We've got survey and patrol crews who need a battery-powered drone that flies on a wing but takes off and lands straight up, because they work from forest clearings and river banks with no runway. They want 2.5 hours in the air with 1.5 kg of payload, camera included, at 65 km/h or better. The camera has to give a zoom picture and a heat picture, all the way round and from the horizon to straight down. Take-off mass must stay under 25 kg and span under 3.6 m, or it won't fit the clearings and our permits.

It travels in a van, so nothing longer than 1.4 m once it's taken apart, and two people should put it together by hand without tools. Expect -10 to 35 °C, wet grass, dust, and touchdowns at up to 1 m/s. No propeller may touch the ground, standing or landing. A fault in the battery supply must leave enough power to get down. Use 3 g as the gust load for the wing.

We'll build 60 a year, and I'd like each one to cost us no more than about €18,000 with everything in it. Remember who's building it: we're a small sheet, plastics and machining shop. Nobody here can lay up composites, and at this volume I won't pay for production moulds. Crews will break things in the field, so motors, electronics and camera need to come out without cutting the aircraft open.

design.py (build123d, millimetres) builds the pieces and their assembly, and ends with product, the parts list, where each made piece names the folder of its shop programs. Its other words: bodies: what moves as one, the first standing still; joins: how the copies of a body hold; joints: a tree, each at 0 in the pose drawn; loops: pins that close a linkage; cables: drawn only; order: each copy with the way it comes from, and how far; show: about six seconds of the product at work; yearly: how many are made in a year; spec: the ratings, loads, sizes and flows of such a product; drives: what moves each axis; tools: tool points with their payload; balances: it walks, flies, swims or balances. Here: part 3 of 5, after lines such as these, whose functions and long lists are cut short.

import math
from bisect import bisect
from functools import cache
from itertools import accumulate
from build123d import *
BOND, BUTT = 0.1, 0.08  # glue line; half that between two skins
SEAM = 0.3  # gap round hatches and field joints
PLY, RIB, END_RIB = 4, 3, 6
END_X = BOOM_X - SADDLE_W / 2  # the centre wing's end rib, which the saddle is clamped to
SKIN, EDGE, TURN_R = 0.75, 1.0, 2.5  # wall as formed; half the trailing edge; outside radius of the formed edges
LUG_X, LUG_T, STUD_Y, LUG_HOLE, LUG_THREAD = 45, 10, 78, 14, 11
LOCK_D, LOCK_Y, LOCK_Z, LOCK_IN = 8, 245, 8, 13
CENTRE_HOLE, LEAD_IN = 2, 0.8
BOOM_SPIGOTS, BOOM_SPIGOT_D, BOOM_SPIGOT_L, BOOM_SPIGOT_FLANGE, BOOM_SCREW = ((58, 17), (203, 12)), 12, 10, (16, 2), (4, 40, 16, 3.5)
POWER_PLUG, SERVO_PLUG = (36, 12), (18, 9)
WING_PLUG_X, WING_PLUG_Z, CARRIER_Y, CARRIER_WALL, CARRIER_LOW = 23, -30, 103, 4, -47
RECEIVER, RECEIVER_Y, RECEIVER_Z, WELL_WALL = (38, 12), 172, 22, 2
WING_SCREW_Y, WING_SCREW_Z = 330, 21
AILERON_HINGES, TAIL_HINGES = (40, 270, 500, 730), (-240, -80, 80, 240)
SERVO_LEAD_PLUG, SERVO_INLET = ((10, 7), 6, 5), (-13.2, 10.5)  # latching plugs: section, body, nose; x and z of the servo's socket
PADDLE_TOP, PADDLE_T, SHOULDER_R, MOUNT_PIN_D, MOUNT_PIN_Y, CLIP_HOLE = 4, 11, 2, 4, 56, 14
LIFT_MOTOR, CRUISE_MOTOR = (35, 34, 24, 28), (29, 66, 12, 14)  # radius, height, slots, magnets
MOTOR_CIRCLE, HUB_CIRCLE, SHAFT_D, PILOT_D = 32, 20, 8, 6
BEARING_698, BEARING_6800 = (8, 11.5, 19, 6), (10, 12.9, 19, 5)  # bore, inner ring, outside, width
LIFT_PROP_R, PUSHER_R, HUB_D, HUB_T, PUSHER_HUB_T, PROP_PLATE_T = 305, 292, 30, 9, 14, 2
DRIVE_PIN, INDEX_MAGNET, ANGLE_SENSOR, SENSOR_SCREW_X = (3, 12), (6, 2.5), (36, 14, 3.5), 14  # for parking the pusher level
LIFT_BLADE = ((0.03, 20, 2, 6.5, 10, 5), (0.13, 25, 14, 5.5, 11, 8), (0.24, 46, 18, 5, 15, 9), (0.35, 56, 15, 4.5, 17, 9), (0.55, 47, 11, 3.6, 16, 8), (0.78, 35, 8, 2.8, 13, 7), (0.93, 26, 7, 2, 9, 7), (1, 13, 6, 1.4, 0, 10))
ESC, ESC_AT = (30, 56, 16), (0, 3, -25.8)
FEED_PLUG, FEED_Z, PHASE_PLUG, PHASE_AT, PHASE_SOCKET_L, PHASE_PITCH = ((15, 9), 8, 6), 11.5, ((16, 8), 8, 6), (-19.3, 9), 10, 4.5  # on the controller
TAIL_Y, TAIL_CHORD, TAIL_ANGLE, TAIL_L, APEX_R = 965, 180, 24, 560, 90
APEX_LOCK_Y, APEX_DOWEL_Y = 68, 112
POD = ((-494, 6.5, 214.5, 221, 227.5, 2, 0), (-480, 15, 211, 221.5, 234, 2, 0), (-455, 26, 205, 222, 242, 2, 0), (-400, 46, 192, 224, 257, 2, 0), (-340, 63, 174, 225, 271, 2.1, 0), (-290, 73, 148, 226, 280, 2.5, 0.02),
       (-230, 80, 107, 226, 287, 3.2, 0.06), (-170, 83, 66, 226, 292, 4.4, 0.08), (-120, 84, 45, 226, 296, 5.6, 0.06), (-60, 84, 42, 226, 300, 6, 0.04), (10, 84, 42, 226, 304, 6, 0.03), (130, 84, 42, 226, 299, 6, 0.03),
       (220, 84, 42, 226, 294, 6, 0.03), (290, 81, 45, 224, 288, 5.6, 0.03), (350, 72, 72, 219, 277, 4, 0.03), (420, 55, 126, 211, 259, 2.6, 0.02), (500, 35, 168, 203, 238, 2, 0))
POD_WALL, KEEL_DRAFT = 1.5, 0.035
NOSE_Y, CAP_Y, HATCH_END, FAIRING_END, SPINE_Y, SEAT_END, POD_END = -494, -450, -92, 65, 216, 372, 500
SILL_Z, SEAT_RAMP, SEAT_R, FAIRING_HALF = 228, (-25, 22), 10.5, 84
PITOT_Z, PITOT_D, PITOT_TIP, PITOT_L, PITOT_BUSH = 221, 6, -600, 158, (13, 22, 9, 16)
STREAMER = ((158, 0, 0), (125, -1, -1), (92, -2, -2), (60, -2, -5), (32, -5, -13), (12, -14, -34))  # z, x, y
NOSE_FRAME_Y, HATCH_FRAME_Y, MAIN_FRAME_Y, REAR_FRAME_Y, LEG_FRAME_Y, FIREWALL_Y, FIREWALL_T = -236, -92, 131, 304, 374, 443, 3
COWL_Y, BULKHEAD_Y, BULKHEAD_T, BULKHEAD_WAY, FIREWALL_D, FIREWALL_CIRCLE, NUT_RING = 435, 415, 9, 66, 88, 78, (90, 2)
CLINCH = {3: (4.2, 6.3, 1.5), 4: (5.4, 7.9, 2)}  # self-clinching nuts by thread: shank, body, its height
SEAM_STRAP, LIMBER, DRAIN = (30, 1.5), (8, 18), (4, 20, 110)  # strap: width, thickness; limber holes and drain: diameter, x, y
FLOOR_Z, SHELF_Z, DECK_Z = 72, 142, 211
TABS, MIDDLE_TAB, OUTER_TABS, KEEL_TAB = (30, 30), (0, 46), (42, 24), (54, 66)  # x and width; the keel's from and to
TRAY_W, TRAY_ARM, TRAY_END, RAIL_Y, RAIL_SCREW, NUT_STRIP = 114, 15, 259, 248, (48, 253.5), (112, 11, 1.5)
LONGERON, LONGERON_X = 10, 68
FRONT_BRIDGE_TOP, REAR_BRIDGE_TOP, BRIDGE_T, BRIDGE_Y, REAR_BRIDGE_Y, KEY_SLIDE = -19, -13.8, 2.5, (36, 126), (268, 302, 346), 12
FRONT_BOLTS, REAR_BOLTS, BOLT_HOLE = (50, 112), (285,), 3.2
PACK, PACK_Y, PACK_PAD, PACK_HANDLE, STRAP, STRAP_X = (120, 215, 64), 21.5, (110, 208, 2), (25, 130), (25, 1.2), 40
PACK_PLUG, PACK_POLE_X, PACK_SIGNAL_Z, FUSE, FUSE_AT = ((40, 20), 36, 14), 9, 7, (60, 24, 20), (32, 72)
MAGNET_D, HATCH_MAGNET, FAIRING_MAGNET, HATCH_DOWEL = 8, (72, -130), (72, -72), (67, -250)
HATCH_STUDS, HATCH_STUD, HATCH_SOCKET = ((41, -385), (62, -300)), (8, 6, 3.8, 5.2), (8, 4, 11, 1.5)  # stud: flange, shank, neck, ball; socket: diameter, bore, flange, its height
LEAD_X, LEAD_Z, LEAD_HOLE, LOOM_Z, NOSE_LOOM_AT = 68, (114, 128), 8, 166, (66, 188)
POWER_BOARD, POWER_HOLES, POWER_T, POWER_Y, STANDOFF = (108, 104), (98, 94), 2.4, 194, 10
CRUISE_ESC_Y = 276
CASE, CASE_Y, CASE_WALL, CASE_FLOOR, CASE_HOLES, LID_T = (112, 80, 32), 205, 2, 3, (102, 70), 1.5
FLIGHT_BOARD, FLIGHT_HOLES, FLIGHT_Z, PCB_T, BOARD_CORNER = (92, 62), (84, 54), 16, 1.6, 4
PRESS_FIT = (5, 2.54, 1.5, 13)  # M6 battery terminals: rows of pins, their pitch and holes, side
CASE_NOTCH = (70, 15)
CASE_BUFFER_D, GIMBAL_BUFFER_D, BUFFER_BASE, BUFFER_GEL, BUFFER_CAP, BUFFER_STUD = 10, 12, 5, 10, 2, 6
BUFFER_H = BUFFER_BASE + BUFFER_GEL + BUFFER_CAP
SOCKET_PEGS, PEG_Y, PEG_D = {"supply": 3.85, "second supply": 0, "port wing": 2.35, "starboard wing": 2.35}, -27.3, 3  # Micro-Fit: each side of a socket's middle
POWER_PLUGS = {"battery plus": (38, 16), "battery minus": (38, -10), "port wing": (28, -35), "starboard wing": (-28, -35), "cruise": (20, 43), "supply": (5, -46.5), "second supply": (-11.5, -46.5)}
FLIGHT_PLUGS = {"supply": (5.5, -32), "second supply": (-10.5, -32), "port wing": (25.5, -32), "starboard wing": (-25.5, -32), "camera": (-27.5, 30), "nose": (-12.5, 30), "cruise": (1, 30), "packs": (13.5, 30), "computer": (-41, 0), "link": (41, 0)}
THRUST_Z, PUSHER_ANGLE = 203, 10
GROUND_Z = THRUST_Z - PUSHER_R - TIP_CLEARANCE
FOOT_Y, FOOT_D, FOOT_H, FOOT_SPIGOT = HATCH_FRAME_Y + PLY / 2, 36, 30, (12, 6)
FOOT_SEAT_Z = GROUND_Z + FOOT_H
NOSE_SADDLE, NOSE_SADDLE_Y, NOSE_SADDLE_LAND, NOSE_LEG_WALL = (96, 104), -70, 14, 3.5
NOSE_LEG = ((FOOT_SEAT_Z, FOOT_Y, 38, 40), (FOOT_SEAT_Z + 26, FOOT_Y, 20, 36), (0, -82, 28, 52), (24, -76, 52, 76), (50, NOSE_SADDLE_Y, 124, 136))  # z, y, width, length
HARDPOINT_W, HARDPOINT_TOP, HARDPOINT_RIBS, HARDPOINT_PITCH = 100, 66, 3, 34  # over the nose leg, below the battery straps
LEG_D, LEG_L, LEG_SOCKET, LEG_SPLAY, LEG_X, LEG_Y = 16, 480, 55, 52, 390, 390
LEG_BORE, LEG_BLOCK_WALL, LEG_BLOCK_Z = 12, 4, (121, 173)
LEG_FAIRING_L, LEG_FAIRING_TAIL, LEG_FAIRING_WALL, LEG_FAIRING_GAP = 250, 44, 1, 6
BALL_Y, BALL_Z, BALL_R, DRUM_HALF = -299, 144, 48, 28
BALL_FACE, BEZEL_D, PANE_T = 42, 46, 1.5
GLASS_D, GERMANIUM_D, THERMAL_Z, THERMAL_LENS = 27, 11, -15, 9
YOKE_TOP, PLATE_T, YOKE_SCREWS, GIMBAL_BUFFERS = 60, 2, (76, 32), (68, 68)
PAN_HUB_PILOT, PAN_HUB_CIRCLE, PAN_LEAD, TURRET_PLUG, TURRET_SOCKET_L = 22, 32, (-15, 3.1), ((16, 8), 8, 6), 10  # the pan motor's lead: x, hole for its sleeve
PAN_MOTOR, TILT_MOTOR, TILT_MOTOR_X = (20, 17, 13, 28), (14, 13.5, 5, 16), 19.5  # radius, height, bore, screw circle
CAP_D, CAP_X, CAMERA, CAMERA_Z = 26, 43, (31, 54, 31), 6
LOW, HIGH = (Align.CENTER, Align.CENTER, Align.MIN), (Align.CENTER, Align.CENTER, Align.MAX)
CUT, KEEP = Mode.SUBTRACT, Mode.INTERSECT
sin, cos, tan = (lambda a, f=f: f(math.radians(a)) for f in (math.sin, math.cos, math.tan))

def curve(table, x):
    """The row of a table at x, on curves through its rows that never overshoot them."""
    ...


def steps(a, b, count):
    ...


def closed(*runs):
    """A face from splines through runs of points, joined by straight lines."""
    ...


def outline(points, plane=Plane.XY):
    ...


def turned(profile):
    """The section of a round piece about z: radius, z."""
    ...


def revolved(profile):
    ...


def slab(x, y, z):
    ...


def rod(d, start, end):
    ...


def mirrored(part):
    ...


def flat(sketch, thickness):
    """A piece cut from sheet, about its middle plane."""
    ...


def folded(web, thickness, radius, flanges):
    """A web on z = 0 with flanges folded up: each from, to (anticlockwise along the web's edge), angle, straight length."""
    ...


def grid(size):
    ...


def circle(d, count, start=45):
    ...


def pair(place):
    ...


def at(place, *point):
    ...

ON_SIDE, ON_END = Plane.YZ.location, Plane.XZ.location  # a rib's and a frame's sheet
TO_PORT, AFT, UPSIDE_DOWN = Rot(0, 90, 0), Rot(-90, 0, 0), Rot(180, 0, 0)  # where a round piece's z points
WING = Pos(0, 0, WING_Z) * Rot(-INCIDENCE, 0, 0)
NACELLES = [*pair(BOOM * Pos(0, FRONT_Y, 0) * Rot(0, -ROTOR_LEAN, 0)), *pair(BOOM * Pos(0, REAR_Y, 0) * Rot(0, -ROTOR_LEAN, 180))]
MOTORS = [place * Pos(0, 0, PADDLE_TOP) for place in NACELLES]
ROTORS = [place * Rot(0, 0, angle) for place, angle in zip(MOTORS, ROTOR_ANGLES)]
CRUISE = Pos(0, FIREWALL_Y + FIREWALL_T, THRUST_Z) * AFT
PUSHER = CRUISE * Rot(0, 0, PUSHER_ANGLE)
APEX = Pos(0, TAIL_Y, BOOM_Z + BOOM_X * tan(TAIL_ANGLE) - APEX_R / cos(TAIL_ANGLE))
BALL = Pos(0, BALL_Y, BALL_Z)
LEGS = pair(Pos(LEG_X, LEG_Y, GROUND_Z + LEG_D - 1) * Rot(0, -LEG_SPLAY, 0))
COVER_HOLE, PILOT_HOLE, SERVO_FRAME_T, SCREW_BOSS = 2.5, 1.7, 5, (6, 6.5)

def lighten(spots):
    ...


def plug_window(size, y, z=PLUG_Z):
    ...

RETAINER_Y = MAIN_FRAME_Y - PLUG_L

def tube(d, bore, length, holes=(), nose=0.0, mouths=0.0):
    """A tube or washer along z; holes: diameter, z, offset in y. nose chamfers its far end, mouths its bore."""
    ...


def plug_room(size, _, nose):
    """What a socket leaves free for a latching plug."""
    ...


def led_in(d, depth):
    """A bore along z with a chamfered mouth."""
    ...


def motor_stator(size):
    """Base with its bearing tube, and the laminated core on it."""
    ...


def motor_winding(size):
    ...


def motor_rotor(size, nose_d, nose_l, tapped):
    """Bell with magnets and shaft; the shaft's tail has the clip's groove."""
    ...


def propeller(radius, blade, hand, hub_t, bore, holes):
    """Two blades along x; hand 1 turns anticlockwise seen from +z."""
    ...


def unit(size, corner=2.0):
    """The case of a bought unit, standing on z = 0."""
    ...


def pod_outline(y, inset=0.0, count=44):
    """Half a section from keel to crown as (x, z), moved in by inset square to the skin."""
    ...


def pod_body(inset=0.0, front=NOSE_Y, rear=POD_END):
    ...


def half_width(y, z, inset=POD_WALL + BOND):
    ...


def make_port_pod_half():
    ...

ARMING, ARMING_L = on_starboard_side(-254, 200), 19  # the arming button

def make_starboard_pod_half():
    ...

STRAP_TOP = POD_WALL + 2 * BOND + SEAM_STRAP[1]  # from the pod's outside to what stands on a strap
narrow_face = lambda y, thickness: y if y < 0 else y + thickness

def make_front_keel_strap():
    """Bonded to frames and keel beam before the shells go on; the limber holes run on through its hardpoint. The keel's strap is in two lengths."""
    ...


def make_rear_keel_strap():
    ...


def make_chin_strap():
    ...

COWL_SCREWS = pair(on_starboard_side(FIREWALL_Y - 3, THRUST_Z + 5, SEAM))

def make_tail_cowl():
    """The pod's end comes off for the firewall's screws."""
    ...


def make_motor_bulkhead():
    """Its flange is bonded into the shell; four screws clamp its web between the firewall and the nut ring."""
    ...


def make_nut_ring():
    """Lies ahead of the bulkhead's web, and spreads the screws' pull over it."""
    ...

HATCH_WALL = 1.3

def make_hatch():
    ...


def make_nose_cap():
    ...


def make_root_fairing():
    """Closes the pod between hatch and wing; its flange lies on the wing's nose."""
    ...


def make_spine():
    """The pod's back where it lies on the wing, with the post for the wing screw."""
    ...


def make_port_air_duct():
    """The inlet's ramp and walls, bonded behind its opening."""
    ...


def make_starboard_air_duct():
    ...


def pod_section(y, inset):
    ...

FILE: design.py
def frame_outline(y, thickness, top=400.0):
    """The pod's inside at the narrower of a frame's faces. It stands on the keel's strap."""
    face = narrow_face(y, thickness)
    belly = pod_outline(face, POD_WALL, 88)
    with BuildSketch() as notch:
        with Locations(belly[0]):
            Rectangle(2 * LIMBER[1], SEAM_STRAP[0])
        add(pod_section(face, STRAP_TOP), mode=CUT)
    with BuildSketch() as sketch:
        add(pod_section(face, POD_WALL + BOND))
        with Locations((0, top)):
            Rectangle(400, 400, align=(Align.CENTER, Align.MIN), mode=CUT)
        add(notch.sketch, mode=CUT)
        add(lighten([(side * LIMBER[1], next(z for x, z in belly if x > LIMBER[1]), LIMBER[0]) for side in (1, -1)]), mode=CUT)
    return sketch.sketch


def windows(rows):
    """Openings about x = 0 or in pairs: x, z from, z to, width, corner radius."""
    with BuildSketch() as sketch:
        for x, low, high, width, corner in rows:
            with Locations(*[(side * x, (low + high) / 2) for side in ((1, -1) if x else (1,))]):
                RectangleRounded(width, high - low, corner) if corner else Rectangle(width, high - low)
    return sketch.sketch


SILL_LOW, RAIL_Z = SILL_Z - RIB, SHELF_Z - PLY
LONGERON_Z = SILL_LOW - BOND - LONGERON / 2
LONGERON_NOTCH = (LONGERON_X, LONGERON_Z - LONGERON / 2 - BOND, SILL_Z + 40, LONGERON + 2 * BOND, 0)
LEAD_HOLES = [(side * LEAD_X, z, LEAD_HOLE) for side in (1, -1) for z in LEAD_Z] + [(side * LEAD_X, LOOM_Z, LEAD_HOLE + 1) for side in (1, -1)]
KEEL_SLOT = (0, KEEL_TAB[0] - BOND, KEEL_TAB[1] + BOND, PLY + 2 * BOND, 0)
WING_SOCKET_Z = at(WING, 0, MAIN_FRAME_Y + PLY - 1, WING_PLUG_Z)[2]
tab_slot = lambda z, tabs=TABS: (tabs[0], z - BOND, z + PLY + BOND, tabs[1] + 2 * BOND, 0)


def make_nose_frame():
    with BuildSketch() as sketch:
        add(frame_outline(NOSE_FRAME_Y, PLY, SILL_LOW - BOND))
        add(windows([LONGERON_NOTCH, tab_slot(DECK_Z), (0, 140, 200, 80, 18)]), mode=CUT)
        add(lighten([(-NOSE_LOOM_AT[0], NOSE_LOOM_AT[1], LEAD_HOLE + 1)]), mode=CUT)
    return flat(sketch.sketch, PLY)


def make_hatch_frame():
    """Open at the top for the packs; its sill stops them."""
    with BuildSketch() as sketch:
        add(frame_outline(HATCH_FRAME_Y, PLY, SILL_LOW - BOND))
        add(windows([LONGERON_NOTCH, tab_slot(FLOOR_Z, MIDDLE_TAB), KEEL_SLOT, (0, FLOOR_Z + 18, 300, PACK[0] + 2, 3), (0, LONGERON_NOTCH[1], 300, 2 * LONGERON_X, 0)]), mode=CUT)
        add(lighten(LEAD_HOLES), mode=CUT)
    return flat(sketch.sketch, PLY)


def make_main_frame():
    """Hangs on the longerons, which pass through it, and holds the wing's sockets; the avionics tray slides into its loose slots."""
    longeron, arm = (*LONGERON_NOTCH[:2], SILL_LOW, *LONGERON_NOTCH[3:]), (TRAY_W / 2 - TRAY_ARM / 2, SHELF_Z - SEAM, SHELF_Z + PLY + SEAM, TRAY_ARM + 2 * SEAM, 0)
    with BuildSketch() as sketch:
        add(frame_outline(MAIN_FRAME_Y, PLY, round(WING_SOCKET_Z) + POWER_PLUG[1]))
        add(windows([longeron, arm, tab_slot(FLOOR_Z, MIDDLE_TAB), tab_slot(FLOOR_Z, OUTER_TABS), KEEL_SLOT, (0, 88, 132, 112, 12), (0, 156, 214, 108, 12)]), mode=CUT)
        add([plug_window(POWER_PLUG, side * WING_PLUG_X, WING_SOCKET_Z) for side in (1, -1)], mode=CUT)
        add(lighten(LEAD_HOLES), mode=CUT)
    return flat(sketch.sketch, PLY)


def make_rear_frame():
    with BuildSketch() as sketch:
        add(frame_outline(REAR_FRAME_Y, PLY, SILL_Z + 4))
        add(windows([(LONGERON_X + 10, *LONGERON_NOTCH[1:3], LONGERON_NOTCH[3] + 20, 0), tab_slot(FLOOR_Z), tab_slot(RAIL_Z), (0, 88, 130, 100, 12), (0, 156, 220, 100, 12)]), mode=CUT)
    return flat(sketch.sketch, PLY)


def make_leg_frame():
    with BuildSketch() as sketch:
        add(frame_outline(LEG_FRAME_Y, PLY))
        add(windows([(0, 176, 246, 70, 24)]), mode=CUT)
    return flat(sketch.sketch, PLY)


SENSOR_SPOTS = [(side * SENSOR_SCREW_X, 0) for side in (1, -1)]


def firewall_blank():
    with BuildSketch() as sketch:
        Circle(FIREWALL_D / 2)
        add(lighten([(0, 0, CLIP_HOLE), *((x, y, 4.5) for x, y in circle(MOTOR_CIRCLE, 4) + circle(FIREWALL_CIRCLE, 4)), *((x, y, 12) for x, y in circle(54, 8, 0))]), mode=CUT)
    return flat(sketch.sketch, FIREWALL_T)


def make_firewall():
    """The cruise motor and its angle sensor are screwed to it on the bench."""
    with BuildPart() as piece:
        add(firewall_blank())
        with Locations(*SENSOR_SPOTS):
            Hole(1.5)
    return piece.part


def tray(front, rear, width, tabs, holes=(), slots=()):
    """Between two frames, with its front and its rear tabs right through them."""
    with BuildSketch() as sketch:
        with Locations((0, (front + rear) / 2)):
            Rectangle(width, rear - front - BOND)
        add(windows([(tabs[0][0], front - PLY, front + 1, tabs[0][1], 0), (tabs[1][0], rear - 1, rear + PLY, tabs[1][1], 0)]))
        add(windows(slots), mode=CUT)
        if holes:
            add(lighten(holes), mode=CUT)
    return flat(sketch.sketch, PLY)


def make_battery_tray():
    """Notched at both ends for the straps."""
    notches = [(STRAP_X, *sorted((PACK_Y + end * PACK[1] / 2, PACK_Y + end * PACK[1])), STRAP[0] + 2, 0) for end in (1, -1)]
    return tray(HATCH_FRAME_Y + PLY, MAIN_FRAME_Y, PACK[0], (MIDDLE_TAB, MIDDLE_TAB), slots=[*notches, *((30, y - 25, y + 25, 32, 8) for y in (-15, 60))])

def make_keel_beam():
    """Stands on the keel's strap under the battery tray, and takes the nose foot's load to packs and frames."""
    front, rear = HATCH_FRAME_Y + PLY + BOND / 2, MAIN_FRAME_Y - BOND / 2
    with BuildSketch() as sketch:
        add(closed([(y, curve(POD, y)[1] + STRAP_TOP + BOND / 2) for y in steps(front, rear, 12)], [(rear, FLOOR_Z - BOND)], [(front, FLOOR_Z - BOND)]))
        with Locations(((front + rear) / 2, sum(KEEL_TAB) / 2)):
            Rectangle(MAIN_FRAME_Y + PLY - HATCH_FRAME_Y, KEEL_TAB[1] - KEEL_TAB[0])
    return flat(sketch.sketch, PLY)


def make_equipment_tray():
    return tray(MAIN_FRAME_Y + PLY, REAR_FRAME_Y, POWER_BOARD[0] + 4, (OUTER_TABS, TABS), [(x, POWER_Y + y, 3.4) for x, y in grid(POWER_HOLES)], [(0, POWER_Y - 36, POWER_Y + 36, 76, 12)])


RAIL_SPOTS = [(side * RAIL_SCREW[0], RAIL_SCREW[1]) for side in (1, -1)]


def make_avionics_tray():
    """Open at the front, so that it lifts out past the wings' leads."""
    with BuildSketch() as sketch:
        add(windows([(0, MAIN_FRAME_Y, TRAY_END, TRAY_W, 2)]))
        add(windows([(0, MAIN_FRAME_Y - 20, CASE_Y + 30, TRAY_W - 2 * TRAY_ARM, 10)]), mode=CUT)
        add(lighten([*((x, CASE_Y + y, 3.4) for x, y in grid(CASE_HOLES)), *((x, y, 3.4) for x, y in RAIL_SPOTS)]), mode=CUT)
    return flat(sketch.sketch, PLY)


def plan_outline(z, front, rear, inset=POD_WALL + BOND):
    edge = [(half_width(y, z, inset), y) for y in steps(front, rear, 14)]
    return closed(edge, [(-x, y) for x, y in edge[::-1]])


def make_tray_rail():
    """From wall to wall; the cruise controller is reached through it."""
    with BuildSketch() as sketch:
        add(plan_outline(RAIL_Z, RAIL_Y, REAR_FRAME_Y - BOND))
        add(windows([(TABS[0], REAR_FRAME_Y - 1, REAR_FRAME_Y + PLY, TABS[1], 0)]))
        add(windows([(0, TRAY_END + 3, REAR_FRAME_Y - 6, TRAY_W, 8)]), mode=CUT)
        add(lighten([(x, y, 3.4) for x, y in RAIL_SPOTS]), mode=CUT)
    return flat(sketch.sketch, PLY)


STRIP_SPOTS = [(x, 0) for x, _ in RAIL_SPOTS]


def nut_strip_blank():
    with BuildSketch() as sketch:
        RectangleRounded(*NUT_STRIP[:2], 2)
    return flat(sketch.sketch, NUT_STRIP[2])


def make_nut_strip():
    """Bonded under the rail over its whole length; it anchors the nuts for the avionics tray."""
    with BuildPart() as piece:
        add(nut_strip_blank())
        with Locations(*STRIP_SPOTS):
            Hole(CLINCH[3][0] / 2)
    return piece.part


DECK_FRONT, GNSS_Y, AIRSPEED_Y = -414, -362, -398
DECK_WAY, DECK_WAY_AT = (14, 20), (-48, -270)


def make_camera_deck():
    with BuildSketch() as sketch:
        add(plan_outline(DECK_Z, DECK_FRONT, NOSE_FRAME_Y - BOND))
        add(windows([(TABS[0], NOSE_FRAME_Y - 1, NOSE_FRAME_Y + PLY, TABS[1], 0)]))
        add(lighten([(0, BALL_Y, 2 * PAN_MOTOR[0] + 10), *((x, BALL_Y + y, 3.4) for x, y in grid(GIMBAL_BUFFERS))]), mode=CUT)
        add(plug_window(DECK_WAY, *DECK_WAY_AT), mode=CUT)
    return flat(sketch.sketch, PLY)


SILL_FRONT, SILL_END, SILL_W = CAP_Y + 10, SEAT_RAMP[0] - 10, 16
MAGNET_SPOTS = [(side * HATCH_MAGNET[0], HATCH_MAGNET[1]) for side in (1, -1)]
STUD_SPOTS = [(side * x, y) for x, y in HATCH_STUDS for side in (1, -1)]
FAIRING_SPOTS = [(side * FAIRING_MAGNET[0], FAIRING_MAGNET[1]) for side in (1, -1)]
DOWEL_SPOTS = [(side * HATCH_DOWEL[0], HATCH_DOWEL[1]) for side in (1, -1)]


def make_sill():
    with BuildSketch() as sketch:
        add(plan_outline(SILL_Z, SILL_FRONT, SILL_END))
        add(plan_outline(SILL_Z, SILL_FRONT + 16, SILL_END + 5, SILL_W + 2), mode=CUT)
        add(lighten([*((x, y, MAGNET_D + 2 * BOND) for x, y in MAGNET_SPOTS + FAIRING_SPOTS), *((x, y, HATCH_SOCKET[0] + 2 * BOND) for x, y in STUD_SPOTS), *((x, y, 4.3) for x, y in DOWEL_SPOTS)]), mode=CUT)
    return flat(sketch.sketch, RIB)


def make_hatch_rim():
    z = SILL_Z + SEAM + RIB
    with BuildSketch() as sketch:
        add(plan_outline(z, SILL_FRONT, HATCH_END - 1, HATCH_WALL + BOND))
        add(plan_outline(SILL_Z, SILL_FRONT + 16, HATCH_END - 13, SILL_W + 2), mode=CUT)
        add(lighten([*((x, y, MAGNET_D + 2 * BOND) for x, y in MAGNET_SPOTS), *((x, y, HATCH_STUD[1] + 2 * BOND) for x, y in STUD_SPOTS), *((x, y, 4.1) for x, y in DOWEL_SPOTS)]), mode=CUT)
    return flat(sketch.sketch, RIB)


def make_hatch_stud():
    """Its ball pushes through the rubber socket and closes behind it; z = 0 is the rim's underside."""
    flange, shank, neck, ball = (d / 2 for d in HATCH_STUD)
    under = -SEAM - RIB - HATCH_SOCKET[3]
    with BuildPart() as piece:
        revolve(turned([(0, RIB + 1), (flange, RIB + 1), (flange, RIB), (shank, RIB), (shank, 0), (neck, 0), (neck, under - 1), (0, under - 1)]), Axis.Z)
        with Locations((0, 0, under - math.sqrt(ball**2 - (HATCH_SOCKET[1] / 2) ** 2))):
            Sphere(ball)
    return piece.part


def make_hatch_socket():
    """z = 0 is the sill's underside, on which its flange bears."""
    d, bore, flange, tall = HATCH_SOCKET
    return revolved([(bore / 2, -tall), (flange / 2, -tall), (flange / 2, 0), (d / 2, 0), (d / 2, RIB), (bore / 2 + LEAD_IN, RIB), (bore / 2, RIB - 2 * LEAD_IN)])


def make_longeron():
    with BuildPart() as piece:
        with BuildSketch():
            Rectangle(LONGERON, LONGERON)
            Circle(4, mode=CUT)
        extrude(amount=REAR_FRAME_Y + PLY - NOSE_FRAME_Y)
        add([rod(BOLT_HOLE, (-LONGERON, 0, y - NOSE_FRAME_Y), (LONGERON, 0, y - NOSE_FRAME_Y)) for y in FRONT_BOLTS + REAR_BOLTS], mode=CUT)
    return piece.part


FRONT_BRIDGE, REAR_BRIDGE = (WING * Pos(0, 0, top) * Rot(0, 180, 0) for top in (FRONT_BRIDGE_TOP, REAR_BRIDGE_TOP))
BRIDGE_HALF = LONGERON_X - LONGERON / 2 - BOND - 2 * BRIDGE_T
bridge_flanges = lambda front, rear, length: [((BRIDGE_HALF, front), (BRIDGE_HALF, rear), 90, length), ((-BRIDGE_HALF, rear), (-BRIDGE_HALF, front), 90, length)]
FRONT_FLANGES, REAR_FLANGES = bridge_flanges(*BRIDGE_Y, 31), bridge_flanges(*REAR_BRIDGE_Y[:2], 29)
POST_D, POST_FLANGE, KEY_SLOTS, KEY_ENTRY = 12, (18, 2), (8.2, 8.8), 15  # the narrow keyhole locates the wing sideways


def front_bridge_web():
    """Open to the rear for the wing's leads and its plug carrier."""
    with BuildSketch() as sketch:
        add(windows([(0, *BRIDGE_Y, 2 * BRIDGE_HALF, 0)]))
        add(windows([(0, STUD_Y - KEY_SLIDE - 4, BRIDGE_Y[1], 64, 6), (0, CARRIER_Y - KEY_SLIDE - 1, BRIDGE_Y[1] + 20, 2 * LUG_X + LUG_T + 2, 2)]), mode=CUT)
        for side, width in zip((1, -1), KEY_SLOTS):
            with Locations((side * LUG_X, STUD_Y - KEY_SLIDE / 2)):
                SlotCenterToCenter(KEY_SLIDE, width, rotation=90, mode=CUT)
        add(lighten([(side * LUG_X, STUD_Y - KEY_SLIDE, KEY_ENTRY) for side in (1, -1)]), mode=CUT)
    return sketch.sketch


def rear_bridge_web():
    front, knee, rear = REAR_BRIDGE_Y
    with BuildSketch() as sketch:
        add(outline([(BRIDGE_HALF, front), (BRIDGE_HALF, knee), (14, rear), (-14, rear), (-BRIDGE_HALF, knee), (-BRIDGE_HALF, front)]))
        add(lighten([(0, WING_SCREW_Y, POST_D + 2 * BOND), *((x, front + 20, 22) for x in (-32, 0, 32))]), mode=CUT)
    return sketch.sketch


def bridge_holes(place, bolts):
    """The middle of each bolt's hole on the outside of a flange."""
    return [at(place.inverse(), side * (LONGERON_X - LONGERON / 2 - BOND), y, LONGERON_Z) for y in bolts for side in (1, -1)]


def bridge(web, flanges, place, bolts):
    with BuildPart() as piece:
        add(folded(web, BRIDGE_T, BRIDGE_T, flanges))
        add([rod(BOLT_HOLE, (x, y, z), (0, y, z)) for x, y, z in bridge_holes(place, bolts)], mode=CUT)
    return piece.part


def make_front_bridge():
    return bridge(front_bridge_web(), FRONT_FLANGES, FRONT_BRIDGE, FRONT_BOLTS)


def make_rear_bridge():
    return bridge(rear_bridge_web(), REAR_FLANGES, REAR_BRIDGE, REAR_BOLTS)


POST_L = BRIDGE_T - REAR_BRIDGE_TOP - EDGE - BOND


def post_profile():
    r, flange = POST_D / 2, POST_FLANGE[0] / 2
    return [(3, -POST_FLANGE[1]), (flange, -POST_FLANGE[1]), (flange, 0), (r, 0), (r, POST_L - 0.5), (r - 0.5, POST_L), (3, POST_L)]


def make_wing_post():
    return revolved(post_profile())


def make_leg_block():
    """A beam with a socket for each leg, bonded to the leg frame and to both walls of the pod."""
    back, r = LEG_FRAME_Y + PLY + BOND, LEG_D / 2 + LEG_BLOCK_WALL
    with BuildPart() as piece:
        add(slab((-100, 100), (back, LEG_Y + r), LEG_BLOCK_Z))
        add([leg * Pos(0, 0, LEG_L - LEG_SOCKET) * led_in(LEG_D + 2 * BOND, LEG_SOCKET) for leg in LEGS], mode=CUT)
        add(pod_body(POD_WALL + BOND, LEG_FRAME_Y, LEG_Y + 20), mode=KEEP)
    return piece.part


def make_leg_foot():
    with BuildPart() as piece:
        Sphere(LEG_D - 1)
        add(rod(LEG_D + 3, (0, 0, 0), (0, 0, 20)))
        add(rod(LEG_D, (0, 0, 0), (0, 0, 20)), mode=CUT)
    return piece.part


def make_leg_fairing():
    """A hollow tail behind the leg's upper part, open at both ends."""
    r, wall = LEG_D / 2 + BOND, LEG_FAIRING_WALL
    with BuildPart() as piece:
        with BuildSketch():
            for half, tail, edge, mode in ((r + wall, LEG_FAIRING_TAIL, wall / 2, Mode.ADD), (r, LEG_FAIRING_TAIL - 4 * wall, wall / 4, CUT)):
                with BuildLine():
                    Line((-half, 0), (half, 0))
                    flanks = [TangentArc((side * half, 0), (side * edge, tail), tangent=(0, 1)) for side in (1, -1)]
                    Line(*(flank @ 1 for flank in flanks))
                make_face(mode=mode)
            Circle(r + wall)
            Circle(r, mode=CUT)
            split(bisect_by=Plane.XZ, keep=Keep.BOTTOM)
        extrude(amount=LEG_FAIRING_L)
    return piece.part


def nose_leg_body(start, wall=0.0):
    """From a height up into the belly, moved in by wall square to its skin."""
    with BuildPart() as body:
        for z in steps(start, NOSE_LEG[-1][0], 28):
            (y, *sizes), (_, *below), (_, *above) = (curve(NOSE_LEG, z + dz) for dz in (0, -1, 1))
            with BuildSketch(Plane.XY.offset(z)):
                with Locations((0, y)):
                    Ellipse(*(size / 2 - wall * math.hypot(1, (b - a) / 4) for size, a, b in zip(sizes, below, above)))
        loft()
    return body.part


def nose_saddle_plan(inset=0.0):
    with BuildSketch(Plane.XY.offset(GROUND_Z)) as sketch:
        with Locations((0, NOSE_SADDLE_Y)):
            Ellipse(*(size / 2 - inset for size in NOSE_SADDLE))
    return sketch.sketch


def make_nose_leg():
    """A hollow, drained strut with a web under the hatch frame. Its saddle lies across the belly's seam, under the hardpoint, and its rim is cut back to a blunt edge."""
    floor = NOSE_LEG[1][0]
    with BuildPart() as room:
        add(nose_leg_body(floor, NOSE_LEG_WALL))
        extrude(nose_saddle_plan(NOSE_SADDLE_LAND), amount=FLOOR_Z - GROUND_Z, mode=KEEP)
        add(slab((-HARDPOINT_W, HARDPOINT_W), (HATCH_FRAME_Y, HATCH_FRAME_Y + PLY), (0, FLOOR_Z)), mode=CUT)
    with BuildPart() as piece:
        add(nose_leg_body(FOOT_SEAT_Z))
        extrude(nose_saddle_plan(), amount=FLOOR_Z - GROUND_Z, mode=KEEP)
        add([room.part, pod_body(-2 * BUTT, NOSE_SADDLE_Y - NOSE_SADDLE[1], NOSE_SADDLE_Y + NOSE_SADDLE[1])], mode=CUT)
        add(Pos(0, FOOT_Y, FOOT_SEAT_Z) * led_in(FOOT_SPIGOT[0] + 2 * BOND, FOOT_SPIGOT[1] + 0.5), mode=CUT)
        add(rod(DRAIN[0], (0, FOOT_Y, floor + 1), (0, FOOT_Y + FOOT_D, floor + 1)), mode=CUT)
    return piece.part


def make_nose_foot():
    """A cellular bump stop, which gives 20 mm."""
    r, (spigot, tall) = FOOT_D / 2, FOOT_SPIGOT
    with BuildPart() as piece:
        revolve(turned([(0, -FOOT_H), (r - 5, -FOOT_H), (r, 0), (spigot / 2, 0), (spigot / 2, tall), (0, tall)]), Axis.Z)
        fillet(piece.edges().sort_by(Axis.Z)[0], 6)
    return piece.part


def pitot_bush_profile():
    collar, reach, spigot, depth = PITOT_BUSH
    bore = PITOT_D / 2 + BOND / 2
    return [(bore, -depth), (spigot / 2 - 0.5, -depth), (spigot / 2, 0.5 - depth), (spigot / 2, 0), (collar / 2, 0), (collar / 2, reach - 8), (collar / 2 - 2, reach), (bore, reach)]


def make_pitot_bush():
    return revolved(pitot_bush_profile())


COVER_L = 92


def make_pitot_cover():
    """With the eye for the streamer's ring."""
    with BuildPart() as piece:
        Cylinder(PITOT_D / 2 + 1.5, COVER_L, align=LOW)
        fillet(piece.edges().sort_by(Axis.Z)[-1], 3)
        add([rod(PITOT_D + 0.06, (0, 0, 0), (0, 0, NOSE_Y - PITOT_BUSH[1] - PITOT_TIP)), rod(2, (-10, 0, COVER_L - 4), (10, 0, COVER_L - 4))], mode=CUT)
    return piece.part


def make_streamer():
    """With its cord and its ring."""
    ring = RectangleRounded(16, 10, 3).wire().moved(Pos(0, 0, PITOT_Z - 5) * Rot(90, 0, 0))
    with BuildPart() as piece:
        for z, x, y in STREAMER:
            with BuildSketch(Plane.XY.offset(z)):
                with Locations((x, y)):
                    Rectangle(20, 0.8, rotation=35)
        loft()
        add(rod(1.2, (0, 0, STREAMER[0][0] - 3), (0, 0, PITOT_Z - 10)))
        with BuildSketch(Plane(ring @ 0, z_dir=ring % 0)):
            Circle(0.8)
        sweep(path=ring)
    return piece.part


STACK_H = 2 * (PACK[2] + PACK_PAD[2]) + PLY


def make_strap():
    """Runs lengthwise round packs and tray, and closes at the front, under the hatch."""
    with BuildPart() as piece:
        with BuildSketch(Plane.YZ):
            RectangleRounded(PACK[1] + 2 * STRAP[1], STACK_H + 2 * STRAP[1], STRAP[1])
            Rectangle(PACK[1], STACK_H, mode=CUT)
        extrude(amount=STRAP[0] / 2, both=True)
    return piece.part


PACK_SOCKET = Pos(0, -PACK[1] / 2, 0) * Rot(-90, 0, 180)


def make_pack():
    """The case, with one keyed socket for both poles and the signals in its front and a webbing handle that lies flat on its top."""
    with BuildPart() as piece:
        Box(*PACK)
        fillet(piece.edges().filter_by(Axis.Y), 4)
        with Locations((0, 0, PACK[2] / 2)):
            Box(*PACK_HANDLE, PACK_PAD[2] - 0.5, align=LOW)
        add(PACK_SOCKET * plug_room(*PACK_PLUG), mode=CUT)
    return piece.part


def make_battery_pad():
    with BuildPart() as piece:
        add(unit(PACK_PAD, 5))
        Box(PACK_HANDLE[0] + 4, PACK_HANDLE[1] + 4, 10, mode=CUT)
    return piece.part


def make_arming_button():
    return revolved([(0, -ARMING_L), (2, -ARMING_L), (2, -14), (4, -14), (4, 0), (5.5, 0), (5.5, 1.5), (3, 1.5), (3, 4), (0, 4)])


# ---------------------------------------------------------------- avionics


def board(size, holes, thickness):
    with BuildPart() as piece:
        with BuildSketch():
            RectangleRounded(*size, BOARD_CORNER)
            with Locations(*grid(holes)):
                Circle(1.6, mode=CUT)
        extrude(amount=thickness)
    return piece.part


def make_power_board():
    rows, pitch, hole, _ = PRESS_FIT
    with BuildPart() as piece:
        add(board(POWER_BOARD, POWER_HOLES, POWER_T))
        with Locations(POWER_PLUGS["battery plus"], POWER_PLUGS["battery minus"]), GridLocations(pitch, pitch, rows, rows):
            Hole(hole / 2)
    return piece.part


def make_flight_board():
    with BuildPart() as piece:
        add(board(FLIGHT_BOARD, FLIGHT_HOLES, PCB_T))
        with Locations(*[(FLIGHT_PLUGS[name][0] + x, PEG_Y) for name, half in SOCKET_PEGS.items() for x in sorted({-half, half})]):
            Hole(PEG_D / 2)
    return piece.part


CASE_R, COLUMN_R, BOARD_POST_R, TAP_DEPTH = 5, 5, 3.5, 8


def case_room(posts):
    """Round the lid's columns, and below the board round its posts too; inside corners suit a 6 mm cutter."""
    with BuildSketch() as sketch:
        Rectangle(CASE[0] - 2 * CASE_WALL, CASE[1] - 2 * CASE_WALL)
        for x, y in grid(CASE_HOLES):
            with Locations((x + math.copysign(5, x), y + math.copysign(5, y))):
                RectangleRounded(10 + 2 * (COLUMN_R - 1.5), 10 + 2 * (COLUMN_R - 1.5), 3, mode=CUT)
        for x, y in grid(FLIGHT_HOLES) if posts else ():
            with Locations((x + math.copysign(10, x), y + math.copysign(10, y))):
                RectangleRounded(20 + 2 * BOARD_POST_R, 20 + 2 * BOARD_POST_R, 3, mode=CUT)
        walls = lambda v: abs(abs(v.X) - CASE[0] / 2 + CASE_WALL) < 1e-3 or abs(abs(v.Y) - CASE[1] / 2 + CASE_WALL) < 1e-3
        fillet([v for v in sketch.vertices() if walls(v)], 3.2)
    return sketch.sketch


def make_avionics_case():
    with BuildPart() as piece:
        add(unit(CASE, CASE_R))
        extrude(Plane.XY.offset(FLIGHT_Z) * case_room(False), amount=CASE[2], mode=CUT)
        extrude(Plane.XY.offset(CASE_FLOOR) * case_room(True), amount=CASE[2], mode=CUT)
        with Locations((0, 0, CASE[2])):
            Box(CASE_NOTCH[0], CASE[1] + 2, CASE_NOTCH[1], align=HIGH, mode=CUT)
        for spots, top in ((grid(CASE_HOLES), CASE[2]), (grid(CASE_HOLES), TAP_DEPTH), (grid(FLIGHT_HOLES), FLIGHT_Z)):
            add([rod(3, (x, y, top - TAP_DEPTH), (x, y, top)) for x, y in spots], mode=CUT)
    return piece.part


def make_avionics_lid():
    with BuildSketch() as sketch:
        RectangleRounded(*CASE[:2], CASE_R)
        with Locations(*grid(CASE_HOLES)):
            Circle(1.7, mode=CUT)
    return flat(sketch.sketch, LID_T)


def buffer(d):
    """A column of gel between a tapped base and a cap with a stud, drawn under its load."""
    r, gel, top = d / 2, BUFFER_BASE + BUFFER_GEL, BUFFER_H + BUFFER_STUD
    return revolved([(1.5, 0), (r + 0.3, 0), (r + 0.3, BUFFER_BASE), (r, BUFFER_BASE), (r, gel), (r + 0.3, gel), (r + 0.3, BUFFER_H), (1.5, BUFFER_H), (1.5, top), (0, top), (0, BUFFER_BASE - 0.5), (1.5, BUFFER_BASE - 0.5)])


def puck(d, tall):
    with BuildPart() as piece:
        Cylinder(d / 2, tall, align=LOW)
        fillet(piece.edges().sort_by(Axis.Z)[-1], 4)
    return piece.part


# ---------------------------------------------------------------- camera

CHEEK_X, CHEEK_WAY = DRUM_HALF + 1, 39.5
TILT_FACE = TILT_MOTOR_X + TILT_MOTOR[1]
YOKE_LIP = ((0, 14.5), (16, 22), (CHEEK_X, 32.5))  # x, z: the edge over the ball ends blunt
YOKE_BROW, TILT_UP = 38, 20  # in front, the edge lies above both lenses' view at their highest tilt
LID_D, LID_X, CAMERA_SCREWS = 72, 25, ((-14, 2), (18, 2))


def along_tilt(d, start, end, y=0.0, z=0.0):
    return rod(d, (start, y, z), (end, y, z))


def under_brow(more=0.0):
    rise = lambda y: YOKE_BROW + more - (y + BALL_R) * tan(TILT_UP)
    with BuildPart() as piece:
        extrude(outline([(0, 0), (0, rise(0)), (-2 * BALL_R, rise(-2 * BALL_R)), (-2 * BALL_R, 0)], Plane.YZ), amount=CHEEK_X + more, both=True)
    return piece.part


@cache
def yoke_blank():
    """The port half; the starboard half is its mirror image."""
    with BuildPart() as room:
        add(rod(2 * BALL_R - 4, (0, 0, 18), (0, 0, YOKE_TOP + 1)))
        add([along_tilt(2 * BALL_R + 6.4, -1, CHEEK_X + 2.5), under_brow(2.5)], mode=CUT)
        add([rod(8, (x, y, YOKE_TOP - 9), (x, y, YOKE_TOP + 1)) for x, y in grid(YOKE_SCREWS)], mode=CUT)
        add([slab((YOKE_SCREWS[0] / 2, BALL_R), (y - 2, y + 2), (YOKE_TOP - 9, YOKE_TOP + 1)) for _, y in grid(YOKE_SCREWS)[::2]], mode=CUT)
    with BuildPart() as piece:
        with BuildSketch(Plane.XZ):
            with BuildLine():
                Polyline((0, -BALL_R), (0, YOKE_TOP), (BALL_R, YOKE_TOP), (BALL_R, 0))
                RadiusArc((BALL_R, 0), (0, -BALL_R), BALL_R)
            make_face()
        revolve(axis=Axis.Z)
        split(bisect_by=Plane.YZ.offset(BOND))
        add([along_tilt(2 * BALL_R + 2.4, -1, CHEEK_X), under_brow(), room.part, along_tilt(CAP_D + 2 * BOND, CAP_X, BALL_R + 1), along_tilt(CAP_D - 3, TILT_FACE + 3, BALL_R)], mode=CUT)
        with BuildSketch(Plane.XZ):
            with BuildLine():
                ThreePointArc(*YOKE_LIP)
                Polyline(YOKE_LIP[-1], (CHEEK_X, 0), (0, 0), YOKE_LIP[0])
            make_face()
        extrude(amount=BALL_R + 1, both=True, mode=CUT)
        add(rod(5, (CHEEK_WAY, 0, 0), (CHEEK_WAY, 0, 20)), mode=CUT)
        add([rod(PILOT_HOLE, (x, y, YOKE_TOP - 8), (x, y, YOKE_TOP)) for x, y in grid(YOKE_SCREWS)[::2]], mode=CUT)
    return piece.part


TILT_SCREWS, PAN_SCREWS = circle(TILT_MOTOR[3], 3, 90), circle(PAN_MOTOR[3], 3, 90)


def make_motor_yoke():
    with BuildPart() as piece:
        add(yoke_blank())
        add([along_tilt(2 * TILT_MOTOR[0] + 0.4, 0, TILT_FACE), along_tilt(6, 0, BALL_R), *(along_tilt(2.3, 0, CAP_X - 1, y, z) for y, z in TILT_SCREWS)], mode=CUT)
    return piece.part


def make_bearing_yoke():
    with BuildPart() as piece:
        add(mirrored(yoke_blank()))
        add([along_tilt(BEARING_6800[2] + BOND, 0, -CHEEK_X - BEARING_6800[3]), along_tilt(16, 0, -BALL_R)], mode=CUT)
    return piece.part


def make_yoke_cap():
    with BuildPart() as piece:
        Sphere(BALL_R, rotation=(90, 0, 0))
        add(rod(CAP_D, (0, 0, CAP_X), (0, 0, BALL_R + 1)), mode=KEEP)
        add(rod(CAP_D - 6, (0, 0, 0), (0, 0, CAP_X + 2)), mode=CUT)
    return piece.part


def make_camera_ball():
    motor = TILT_MOTOR[0]
    with BuildPart() as room:
        Sphere(BALL_R - 2, rotation=(0, 90, 0))
        add(slab((-LID_X, DRUM_HALF - 2), (3.5 - BALL_FACE, BALL_R), (-BALL_R, BALL_R)), mode=KEEP)
        add(along_tilt(2 * motor + 6, TILT_MOTOR_X - 2, BALL_R), mode=CUT)
    with BuildPart() as piece:
        Sphere(BALL_R, rotation=(0, 90, 0))
        add(slab((-DRUM_HALF, DRUM_HALF), (-BALL_FACE, BALL_R), (-BALL_R, BALL_R)), mode=KEEP)
        add([room.part, along_tilt(LID_D + 2 * BOND, -BALL_R, 1 - LID_X), along_tilt(2 * motor + 2, TILT_MOTOR_X, BALL_R)], mode=CUT)
        add([along_tilt(2.3, 0, DRUM_HALF, y, z) for y, z in TILT_SCREWS], mode=CUT)
        add([rod(d, (0, -BALL_R, z), (0, -30, z)) for d, z in ((GLASS_D - 3, CAMERA_Z), (THERMAL_LENS + 2 * BOND, THERMAL_Z))], mode=CUT)
    return piece.part


def make_window_bezel():
    """Locates the glass before the zoom camera and the germanium before the thermal one."""
    with BuildSketch() as sketch:
        Circle(BEZEL_D / 2)
        add(lighten([(0, CAMERA_Z, GLASS_D + 2 * BOND), (0, THERMAL_Z, GERMANIUM_D + 2 * BOND)]), mode=CUT)
    return flat(sketch.sketch, PANE_T)


def make_ball_lid():
    """Closes the ball, carries the zoom camera, and is its hollow trunnion."""
    bore, ring, _, width = BEARING_6800
    with BuildPart() as piece:
        add([along_tilt(LID_D, -DRUM_HALF, -LID_X), along_tilt(ring - 0.4, -CHEEK_X, -LID_X), along_tilt(bore - BOND / 2, -CHEEK_X - width, -LID_X)])
        add([along_tilt(7, -LID_X, -CAMERA[0] / 2, y, z) for y, z in CAMERA_SCREWS])
        add(along_tilt(6, -BALL_R, 0), mode=CUT)
        for y, z in CAMERA_SCREWS:
            add([along_tilt(2.3, -BALL_R, 0, y, z), along_tilt(4.4, -BALL_R, -CAMERA[0] / 2 - 3, y, z)], mode=CUT)
    return piece.part


def make_zoom_camera():
    with BuildPart() as piece:
        with Locations((0, 4, CAMERA_Z)):
            Box(CAMERA[0], CAMERA[1] - 8, CAMERA[2])
        add(rod(25, (0, -CAMERA[1] / 2 - 3, CAMERA_Z), (0, 0, CAMERA_Z)))
        add([along_tilt(2, -CAMERA[0] / 2, 4 - CAMERA[0] / 2, y, z) for y, z in CAMERA_SCREWS], mode=CUT)
    return piece.part


THERMAL_BODY = ((-8.5, 8.5), (-32, -8), (THERMAL_Z - 11, THERMAL_Z + 5))


def make_thermal_camera():
    """Its barrel is bonded in the ball's face, with the lens right behind the germanium."""
    with BuildPart() as piece:
        add(slab(*THERMAL_BODY))
        add(rod(THERMAL_LENS, (0, 0.5 - BALL_FACE, THERMAL_Z), (0, THERMAL_BODY[1][0], THERMAL_Z)))
    return piece.part


def gimbal_motor(size, rotor):
    """The rotor's face is z = 0, the stator's the far one; each has three tapped holes."""
    radius, tall, bore, screws = size
    b = bore / 2
    profile = [(b + 1.05, 0), (radius, 0), (radius, tall - 4.5), (radius - 2, tall - 4.5), (radius - 2, 3.5), (b + 1.05, 3.5)] if rotor else [(b, 0.5), (b + 1, 0.5), (b + 1, 3.55), (radius - 2.3, 3.55), (radius - 2.3, tall - 4), (radius, tall - 4), (radius, tall), (b, tall)]
    with BuildPart() as piece:
        revolve(turned(profile), Axis.Z)
        add([rod(2, (x, y, 0 if rotor else tall - 4), (x, y, 3.5 if rotor else tall)) for x, y in circle(screws, 3, 90)], mode=CUT)
    return piece.part


SLIP_RING_D, SLIP_STUB_D, SLIP_FLAT, SLIP_FLANGE = 12.4, 7, 3, (20, 1.5)
PAN_TOP, PLATE_Z = YOKE_TOP + PLATE_T + PAN_MOTOR[1], DECK_Z + PLY + BUFFER_H - BALL_Z
PAN_HUB_H, SLIP_TOP = PLATE_Z - PAN_TOP, PLATE_Z + PLATE_T + SLIP_FLANGE[1]
TURRET_SCREWS = circle(PAN_HUB_CIRCLE, 3, 30)


def make_yoke_lid():
    """A flat in its middle hole drives the slip ring's rotor."""
    with BuildSketch() as sketch:
        Circle(BALL_R)
        Circle(SLIP_STUB_D / 2 + BOND, mode=CUT)
        with Locations((SLIP_FLAT + BOND, 0)):
            Rectangle(2, SLIP_STUB_D, align=(Align.MIN, Align.CENTER))
        add(lighten([(x, y, 2.4) for x, y in PAN_SCREWS + grid(YOKE_SCREWS)]), mode=CUT)
    return flat(sketch.sketch, PLATE_T)


def pan_hub_profile():
    r, pilot, bore, top = PAN_MOTOR[0], PAN_HUB_PILOT / 2, SLIP_RING_D / 2 + BOND / 2, PAN_HUB_H + PLATE_T
    return [(bore, 0), (r, 0), (r, PAN_HUB_H - 0.5), (r - 0.5, PAN_HUB_H), (pilot, PAN_HUB_H), (pilot, top - 0.5), (pilot - 0.5, top), (bore + 0.4, top), (bore, top - 0.4)]


def make_pan_hub():
    """Tops the turret and holds its slip ring by a set screw, so that it is wired and closed on the bench; three screws hang it under the gimbal plate."""
    with BuildPart() as piece:
        revolve(turned(pan_hub_profile()), Axis.Z)
        for spots, d in ((PAN_SCREWS, 2.4), (TURRET_SCREWS, 3), ([(PAN_LEAD[0], 0)], PAN_LEAD[1])):
            with Locations(*spots):
                Hole(d / 2)
        add(rod(3, (0, 0, PAN_HUB_H / 2), (PAN_MOTOR[0], 0, PAN_HUB_H / 2)), mode=CUT)
    return piece.part


def make_gimbal_plate():
    """Stays on its buffers. Its opening takes the hub's pilot and passes slip ring and socket; notches clock the turret by its screws' heads, and pass the pan motor's lead."""
    with BuildSketch() as sketch:
        RectangleRounded(GIMBAL_BUFFERS[0] + 12, GIMBAL_BUFFERS[1] + 12, 6)
        for x, y in [*PAN_SCREWS, (PAN_LEAD[0], 0)]:
            SlotCenterPoint((x / 2, y / 2), (x, y), 4.6, mode=CUT)
        add(lighten([(0, 0, PAN_HUB_PILOT + 2 * BOND), *((x, y, 3.4) for x, y in TURRET_SCREWS + grid(GIMBAL_BUFFERS)), *((x, y, 36) for x, y in circle(92, 4, 0))]), mode=CUT)
    return flat(sketch.sketch, PLATE_T)


def slip_ring(rotor):
    """From the yoke lid's underside; the rotor's end has a flat."""
    top, r, stub, flange = SLIP_TOP - YOKE_TOP, SLIP_RING_D / 2, SLIP_STUB_D / 2, SLIP_FLANGE[0] / 2
    under = top - SLIP_FLANGE[1]
    with BuildPart() as piece:
        revolve(turned([(2, 0), (stub, 0), (stub, 14), (2, 14)] if rotor else [(stub + 0.05, 4), (r, 4), (r, under), (flange, under), (flange, top), (2, top), (2, 14.1), (stub + 0.05, 14.1)]), Axis.Z)
        if rotor:
            add(slab((SLIP_FLAT, r), (-r, r), (0, PLATE_T + 1)), mode=CUT)
    return piece.part


def make_turret_socket():
    """The slip ring's leads and the pan motor's end in it; z = 0 is its mouth."""
    with BuildPart() as piece:
        add(unit((*TURRET_PLUG[0], TURRET_SOCKET_L)))
        add(plug_room(*TURRET_PLUG), mode=CUT)
    return piece.part


# ---------------------------------------------------------------- standard parts


@cache
def screw(d, length, head, head_h, kind="cap"):
    r, h = d / 2, head / 2
    tip = [(0, -length), (0.2, -length), (r, 0.8 * d - length)] if kind == "tapping" else [(0, -length), (0.77 * r, -length), (r, 0.12 * d - length)]
    top = [(h, 0.9 * head_h), (0.9 * h, head_h)] if kind == "cap" else [(h, (0.15 if kind == "button" else 0.5) * head_h), (0.8 * h, 0.7 * head_h), (0.45 * h, head_h)]
    with BuildPart() as piece:
        revolve(turned([*tip, (r, 0), (h, 0), *top, (0, head_h)]), Axis.Z)
        with BuildSketch(Plane.XY.offset(head_h)):
            RegularPolygon(0.33 * d, 6)
        extrude(amount=-0.55 * head_h, mode=CUT)
    return piece.part


def set_screw(d, length):
    with BuildPart() as piece:
        revolve(turned([(0, -length), (0.385 * d, -length), (d / 2, 0.12 * d - length), (d / 2, 0), (0, 0)]), Axis.Z)
        with BuildSketch():
            RegularPolygon(d / 4, 6, major_radius=False)
        extrude(amount=-0.7 * d, mode=CUT)
    return piece.part


def hexagon(across_flats, tall, d, collar=0.0):
    with BuildPart() as piece:
        with BuildSketch():
            RegularPolygon(across_flats / 2, 6, major_radius=False)
        extrude(amount=tall)
        if collar:
            Cylinder(0.45 * across_flats, tall + collar, align=LOW)
        Hole(d / 2)
    return piece.part


def clinch_nut(d):
    shank, body, tall = CLINCH[d]
    return revolved([(d / 2, -0.9), (shank / 2, -0.9), (shank / 2, 0), (body / 2, 0), (body / 2, tall), (d / 2, tall)])


def pin(d, length):
    with BuildPart() as piece:
        Cylinder(d / 2, length, align=LOW)
    return piece.part


# ---------------------------------------------------------------- the aircraft


def both(place, turn=Location()):
    return [side * turn for side in pair(place)]


def outward(place, port, starboard):
    return [side * turn for side, turn in zip(pair(place), (port, starboard))]


def spread(places, spots, z=0.0, turn=Location()):
    return [place * Pos(x, y, z) * turn for place in places for x, y in spots]


def frame_place(y, thickness=PLY):
    return Pos(0, y + thickness / 2, 0) * ON_END


HERE = Location()
FORWARD, TO_STARBOARD, FACING_STARBOARD = Rot(90, 0, 0), Rot(0, -90, 0), ON_SIDE * Rot(0, 180, 0)
CONTROLLERS = [place * Pos(*ESC_AT) for place in NACELLES]

ALL_MOTORS, ALL_ROTORS = MOTORS + [CRUISE], ROTORS + [PUSHER]
BEARING_Z = [(0, size[1] - 8 - BEARING_698[3]) for size in [LIFT_MOTOR] * 4 + [CRUISE_MOTOR]]
BEARINGS = [place * Pos(0, 0, z) for place, heights in zip(ALL_MOTORS, BEARING_Z) for z in heights]
HINGE_X = [[side * x for x in AILERON_HINGES] for side in (1, -1)] + [TAIL_HINGES] * 2
PUSHER_HUB = CRUISE_MOTOR[1] + PUSHER_HUB_T
WING_LOCKS, APEX_LOCK = both(WING * Pos(END_X - LOCK_IN, LOCK_Y, LOCK_Z), UPSIDE_DOWN), APEX * Pos(-LOCK_IN - BOND, APEX_LOCK_Y, APEX_R)
BUSHES = [place * Pos(side * LOCK_IN, 0, 0) * Plane((0, 0, 0), x_dir=(0, 0, 1), z_dir=(-side, 0, 0)).location for place, side in zip([*WING_LOCKS, APEX_LOCK], (1, -1, 1))]
on_spigots = lambda x: [place for y, z in BOOM_SPIGOTS for place in outward(WING * Pos(x, y, z), TO_PORT, TO_STARBOARD)]
on_bridge_bolts = lambda x, port, starboard: [place for y in FRONT_BOLTS + REAR_BOLTS for place in outward(Pos(x, y, LONGERON_Z), port, starboard)]
SENSOR = CRUISE * Pos(0, 0, -FIREWALL_T) * UPSIDE_DOWN
RING = Pos(0, FIREWALL_Y - BULKHEAD_T - NUT_RING[1], THRUST_Z) * FORWARD
STRIP = Pos(0, RAIL_SCREW[1], RAIL_Z - NUT_STRIP[2]) * UPSIDE_DOWN
DRIVE_PINS = circle(HUB_CIRCLE, 2, 0)
TURRET_SOCKET = BALL * Pos(0, 0, SLIP_TOP + TURRET_SOCKET_L) * UPSIDE_DOWN
DECK_TOP, FLOOR_TOP = DECK_Z + PLY, FLOOR_Z + PLY
WING_SOCKETS = both(WING * Pos(WING_PLUG_X, MAIN_FRAME_Y, WING_PLUG_Z))
RETAINER = WING * Pos(0, RETAINER_Y, WING_PLUG_Z) * FORWARD
PACKS = [Pos(0, PACK_Y, FLOOR_TOP + (k + 0.5) * PACK[2] + k * PACK_PAD[2]) for k in (0, 1)]
PACK_PLUGS = [place * PACK_SOCKET for place in PACKS]
FUSES = both(Pos(FUSE_AT[0], HATCH_FRAME_Y - BOND, FUSE_AT[1]), FORWARD)
REAR_RECEIVER = WING * Pos(0, RECEIVER_Y, RECEIVER_Z)
PITOT_COVER = Pos(0, NOSE_Y - PITOT_BUSH[1], PITOT_Z) * FORWARD
COMPUTER, DATA_LINK, ANTENNA, CRUISE_ESC, GIMBAL_BOARD, AIRSPEED = (44, 57, 10), (26, 57, 10), (14, 104, 2), (36, 84, 20), (38, 22, 5), (22, 18, 8)
MODULES, ANTENNA_X, GIMBAL_BOARD_Y = {"computer": (-14, COMPUTER), "link": (23, DATA_LINK)}, 60, 29
CRUISE_SOCKETS = [Pos(x, CRUISE_ESC[0] / 2, CRUISE_ESC[2] + plug[0][1] / 2) * FORWARD for x, plug in ((-14, PHASE_PLUG), (12, SERVO_LEAD_PLUG))]  # on the controller
CRUISE_PLUGS = [Pos(0, CRUISE_ESC_Y, FLOOR_TOP) * place for place in CRUISE_SOCKETS]

if __name__ == "__main__":
    lift_prop = {hand: propeller(LIFT_PROP_R, LIFT_BLADE, hand, HUB_T, PILOT_D, circle(HUB_CIRCLE, 4)) for hand in (1, -1)}
    stator, winding, bell = motor_stator(LIFT_MOTOR), motor_winding(LIFT_MOTOR), motor_rotor(LIFT_MOTOR, PILOT_D, 6, circle(HUB_CIRCLE, 4))
    copies = lambda piece, places: [place * piece for place in places]

    assembly = Compound(children=[
        # Pod
        make_port_pod_half(),  # Port pod half-1
        make_starboard_pod_half(),  # Starboard pod half-1
        make_hatch(),  # Hatch-1
        make_nose_cap(),  # Nose cap-1
        make_root_fairing(),  # Root fairing-1
        make_spine(),  # Spine-1
        make_port_air_duct(),  # Port air duct-1
        make_starboard_air_duct(),  # Starboard air duct-1
        frame_place(NOSE_FRAME_Y) * make_nose_frame(),  # Nose frame-1
        frame_place(HATCH_FRAME_Y) * make_hatch_frame(),  # Hatch frame-1
        frame_place(MAIN_FRAME_Y) * make_main_frame(),  # Main frame-1
        frame_place(REAR_FRAME_Y) * make_rear_frame(),  # Rear frame-1
        frame_place(LEG_FRAME_Y) * make_leg_frame(),  # Leg frame-1
        make_motor_bulkhead(),  # Motor bulkhead-1
        RING * Pos(0, 0, -NUT_RING[1] / 2) * make_nut_ring(),  # Nut ring-1
        *copies(clinch_nut(4), spread([RING], circle(FIREWALL_CIRCLE, 4))),  # Ring nut
        CRUISE * Pos(0, 0, -FIREWALL_T / 2) * make_firewall(),  # Firewall-1
        *copies(screw(4, 20, 7.6, 2.2, "button"), spread([CRUISE], circle(FIREWALL_CIRCLE, 4))),  # Firewall screw
        make_tail_cowl(),  # Tail cowl-1
        *copies(screw(2.2, 6.5, 4.2, 1.8, "tapping"), COWL_SCREWS),  # Cowl screw
        make_front_keel_strap(),  # Front keel strap-1
        make_rear_keel_strap(),  # Rear keel strap-1
        make_chin_strap(),  # Chin strap-1
        ON_SIDE * make_keel_beam(),  # Keel beam-1
        Pos(0, 0, FLOOR_Z + PLY / 2) * make_battery_tray(),  # Battery tray-1
        Pos(0, 0, FLOOR_Z + PLY / 2) * make_equipment_tray(),  # Equipment tray-1
        Pos(0, 0, SHELF_Z + PLY / 2) * make_avionics_tray(),  # Avionics tray-1
        Pos(0, 0, RAIL_Z + PLY / 2) * make_tray_rail(),  # Tray rail-1
        *copies(screw(3, 12, 5.7, 1.65, "button"), spread([HERE], RAIL_SPOTS, SHELF_Z + PLY)),  # Rail screw
        STRIP * Pos(0, 0, -NUT_STRIP[2] / 2) * make_nut_strip(),  # Nut strip-1
        *copies(clinch_nut(3), spread([STRIP], STRIP_SPOTS)),  # Rail nut
        Pos(0, 0, DECK_Z + PLY / 2) * make_camera_deck(),  # Camera deck-1
        Pos(0, 0, SILL_LOW + RIB / 2) * make_sill(),  # Sill-1
        Pos(0, 0, SILL_Z + SEAM + RIB / 2) * make_hatch_rim(),  # Hatch rim-1
        *copies(pin(MAGNET_D, 3), [*spread([HERE], MAGNET_SPOTS + FAIRING_SPOTS, SILL_LOW), *spread([HERE], MAGNET_SPOTS + FAIRING_SPOTS, SILL_Z + BOND)]),  # Magnet
        *copies(make_hatch_stud(), spread([HERE], STUD_SPOTS, SILL_Z + SEAM)),  # Hatch stud
        *copies(make_hatch_socket(), spread([HERE], STUD_SPOTS, SILL_LOW)),  # Hatch socket
        *copies(pin(4, 6), spread([HERE], DOWEL_SPOTS, SILL_LOW + SEAM)),  # Hatch dowel
        *copies(make_longeron(), both(Pos(LONGERON_X, NOSE_FRAME_Y, LONGERON_Z), AFT)),  # Longeron
        FRONT_BRIDGE * make_front_bridge(),  # Front bridge-1
        REAR_BRIDGE * make_rear_bridge(),  # Rear bridge-1
        *copies(screw(3, 20, 5.7, 1.65, "button"), on_bridge_bolts(LONGERON_X + LONGERON / 2, TO_PORT, TO_STARBOARD)),  # Bridge screw
        *copies(hexagon(5.5, 2.4, 3, 1.6), on_bridge_bolts(BRIDGE_HALF + BRIDGE_T, TO_STARBOARD, TO_PORT)),  # Bridge nut
        WING * Pos(0, WING_SCREW_Y, REAR_BRIDGE_TOP - BRIDGE_T) * make_wing_post(),  # Wing post-1
        make_leg_block(),  # Leg block-1
        *copies(tube(LEG_D, LEG_BORE, LEG_L), LEGS),  # Leg
        *copies(make_leg_foot(), LEGS),  # Leg foot
        *copies(make_leg_fairing(), spread(LEGS, [(0, 0)], LEG_L - LEG_SOCKET - LEG_FAIRING_GAP - LEG_FAIRING_L)),  # Leg fairing
        make_nose_leg(),  # Nose leg-1
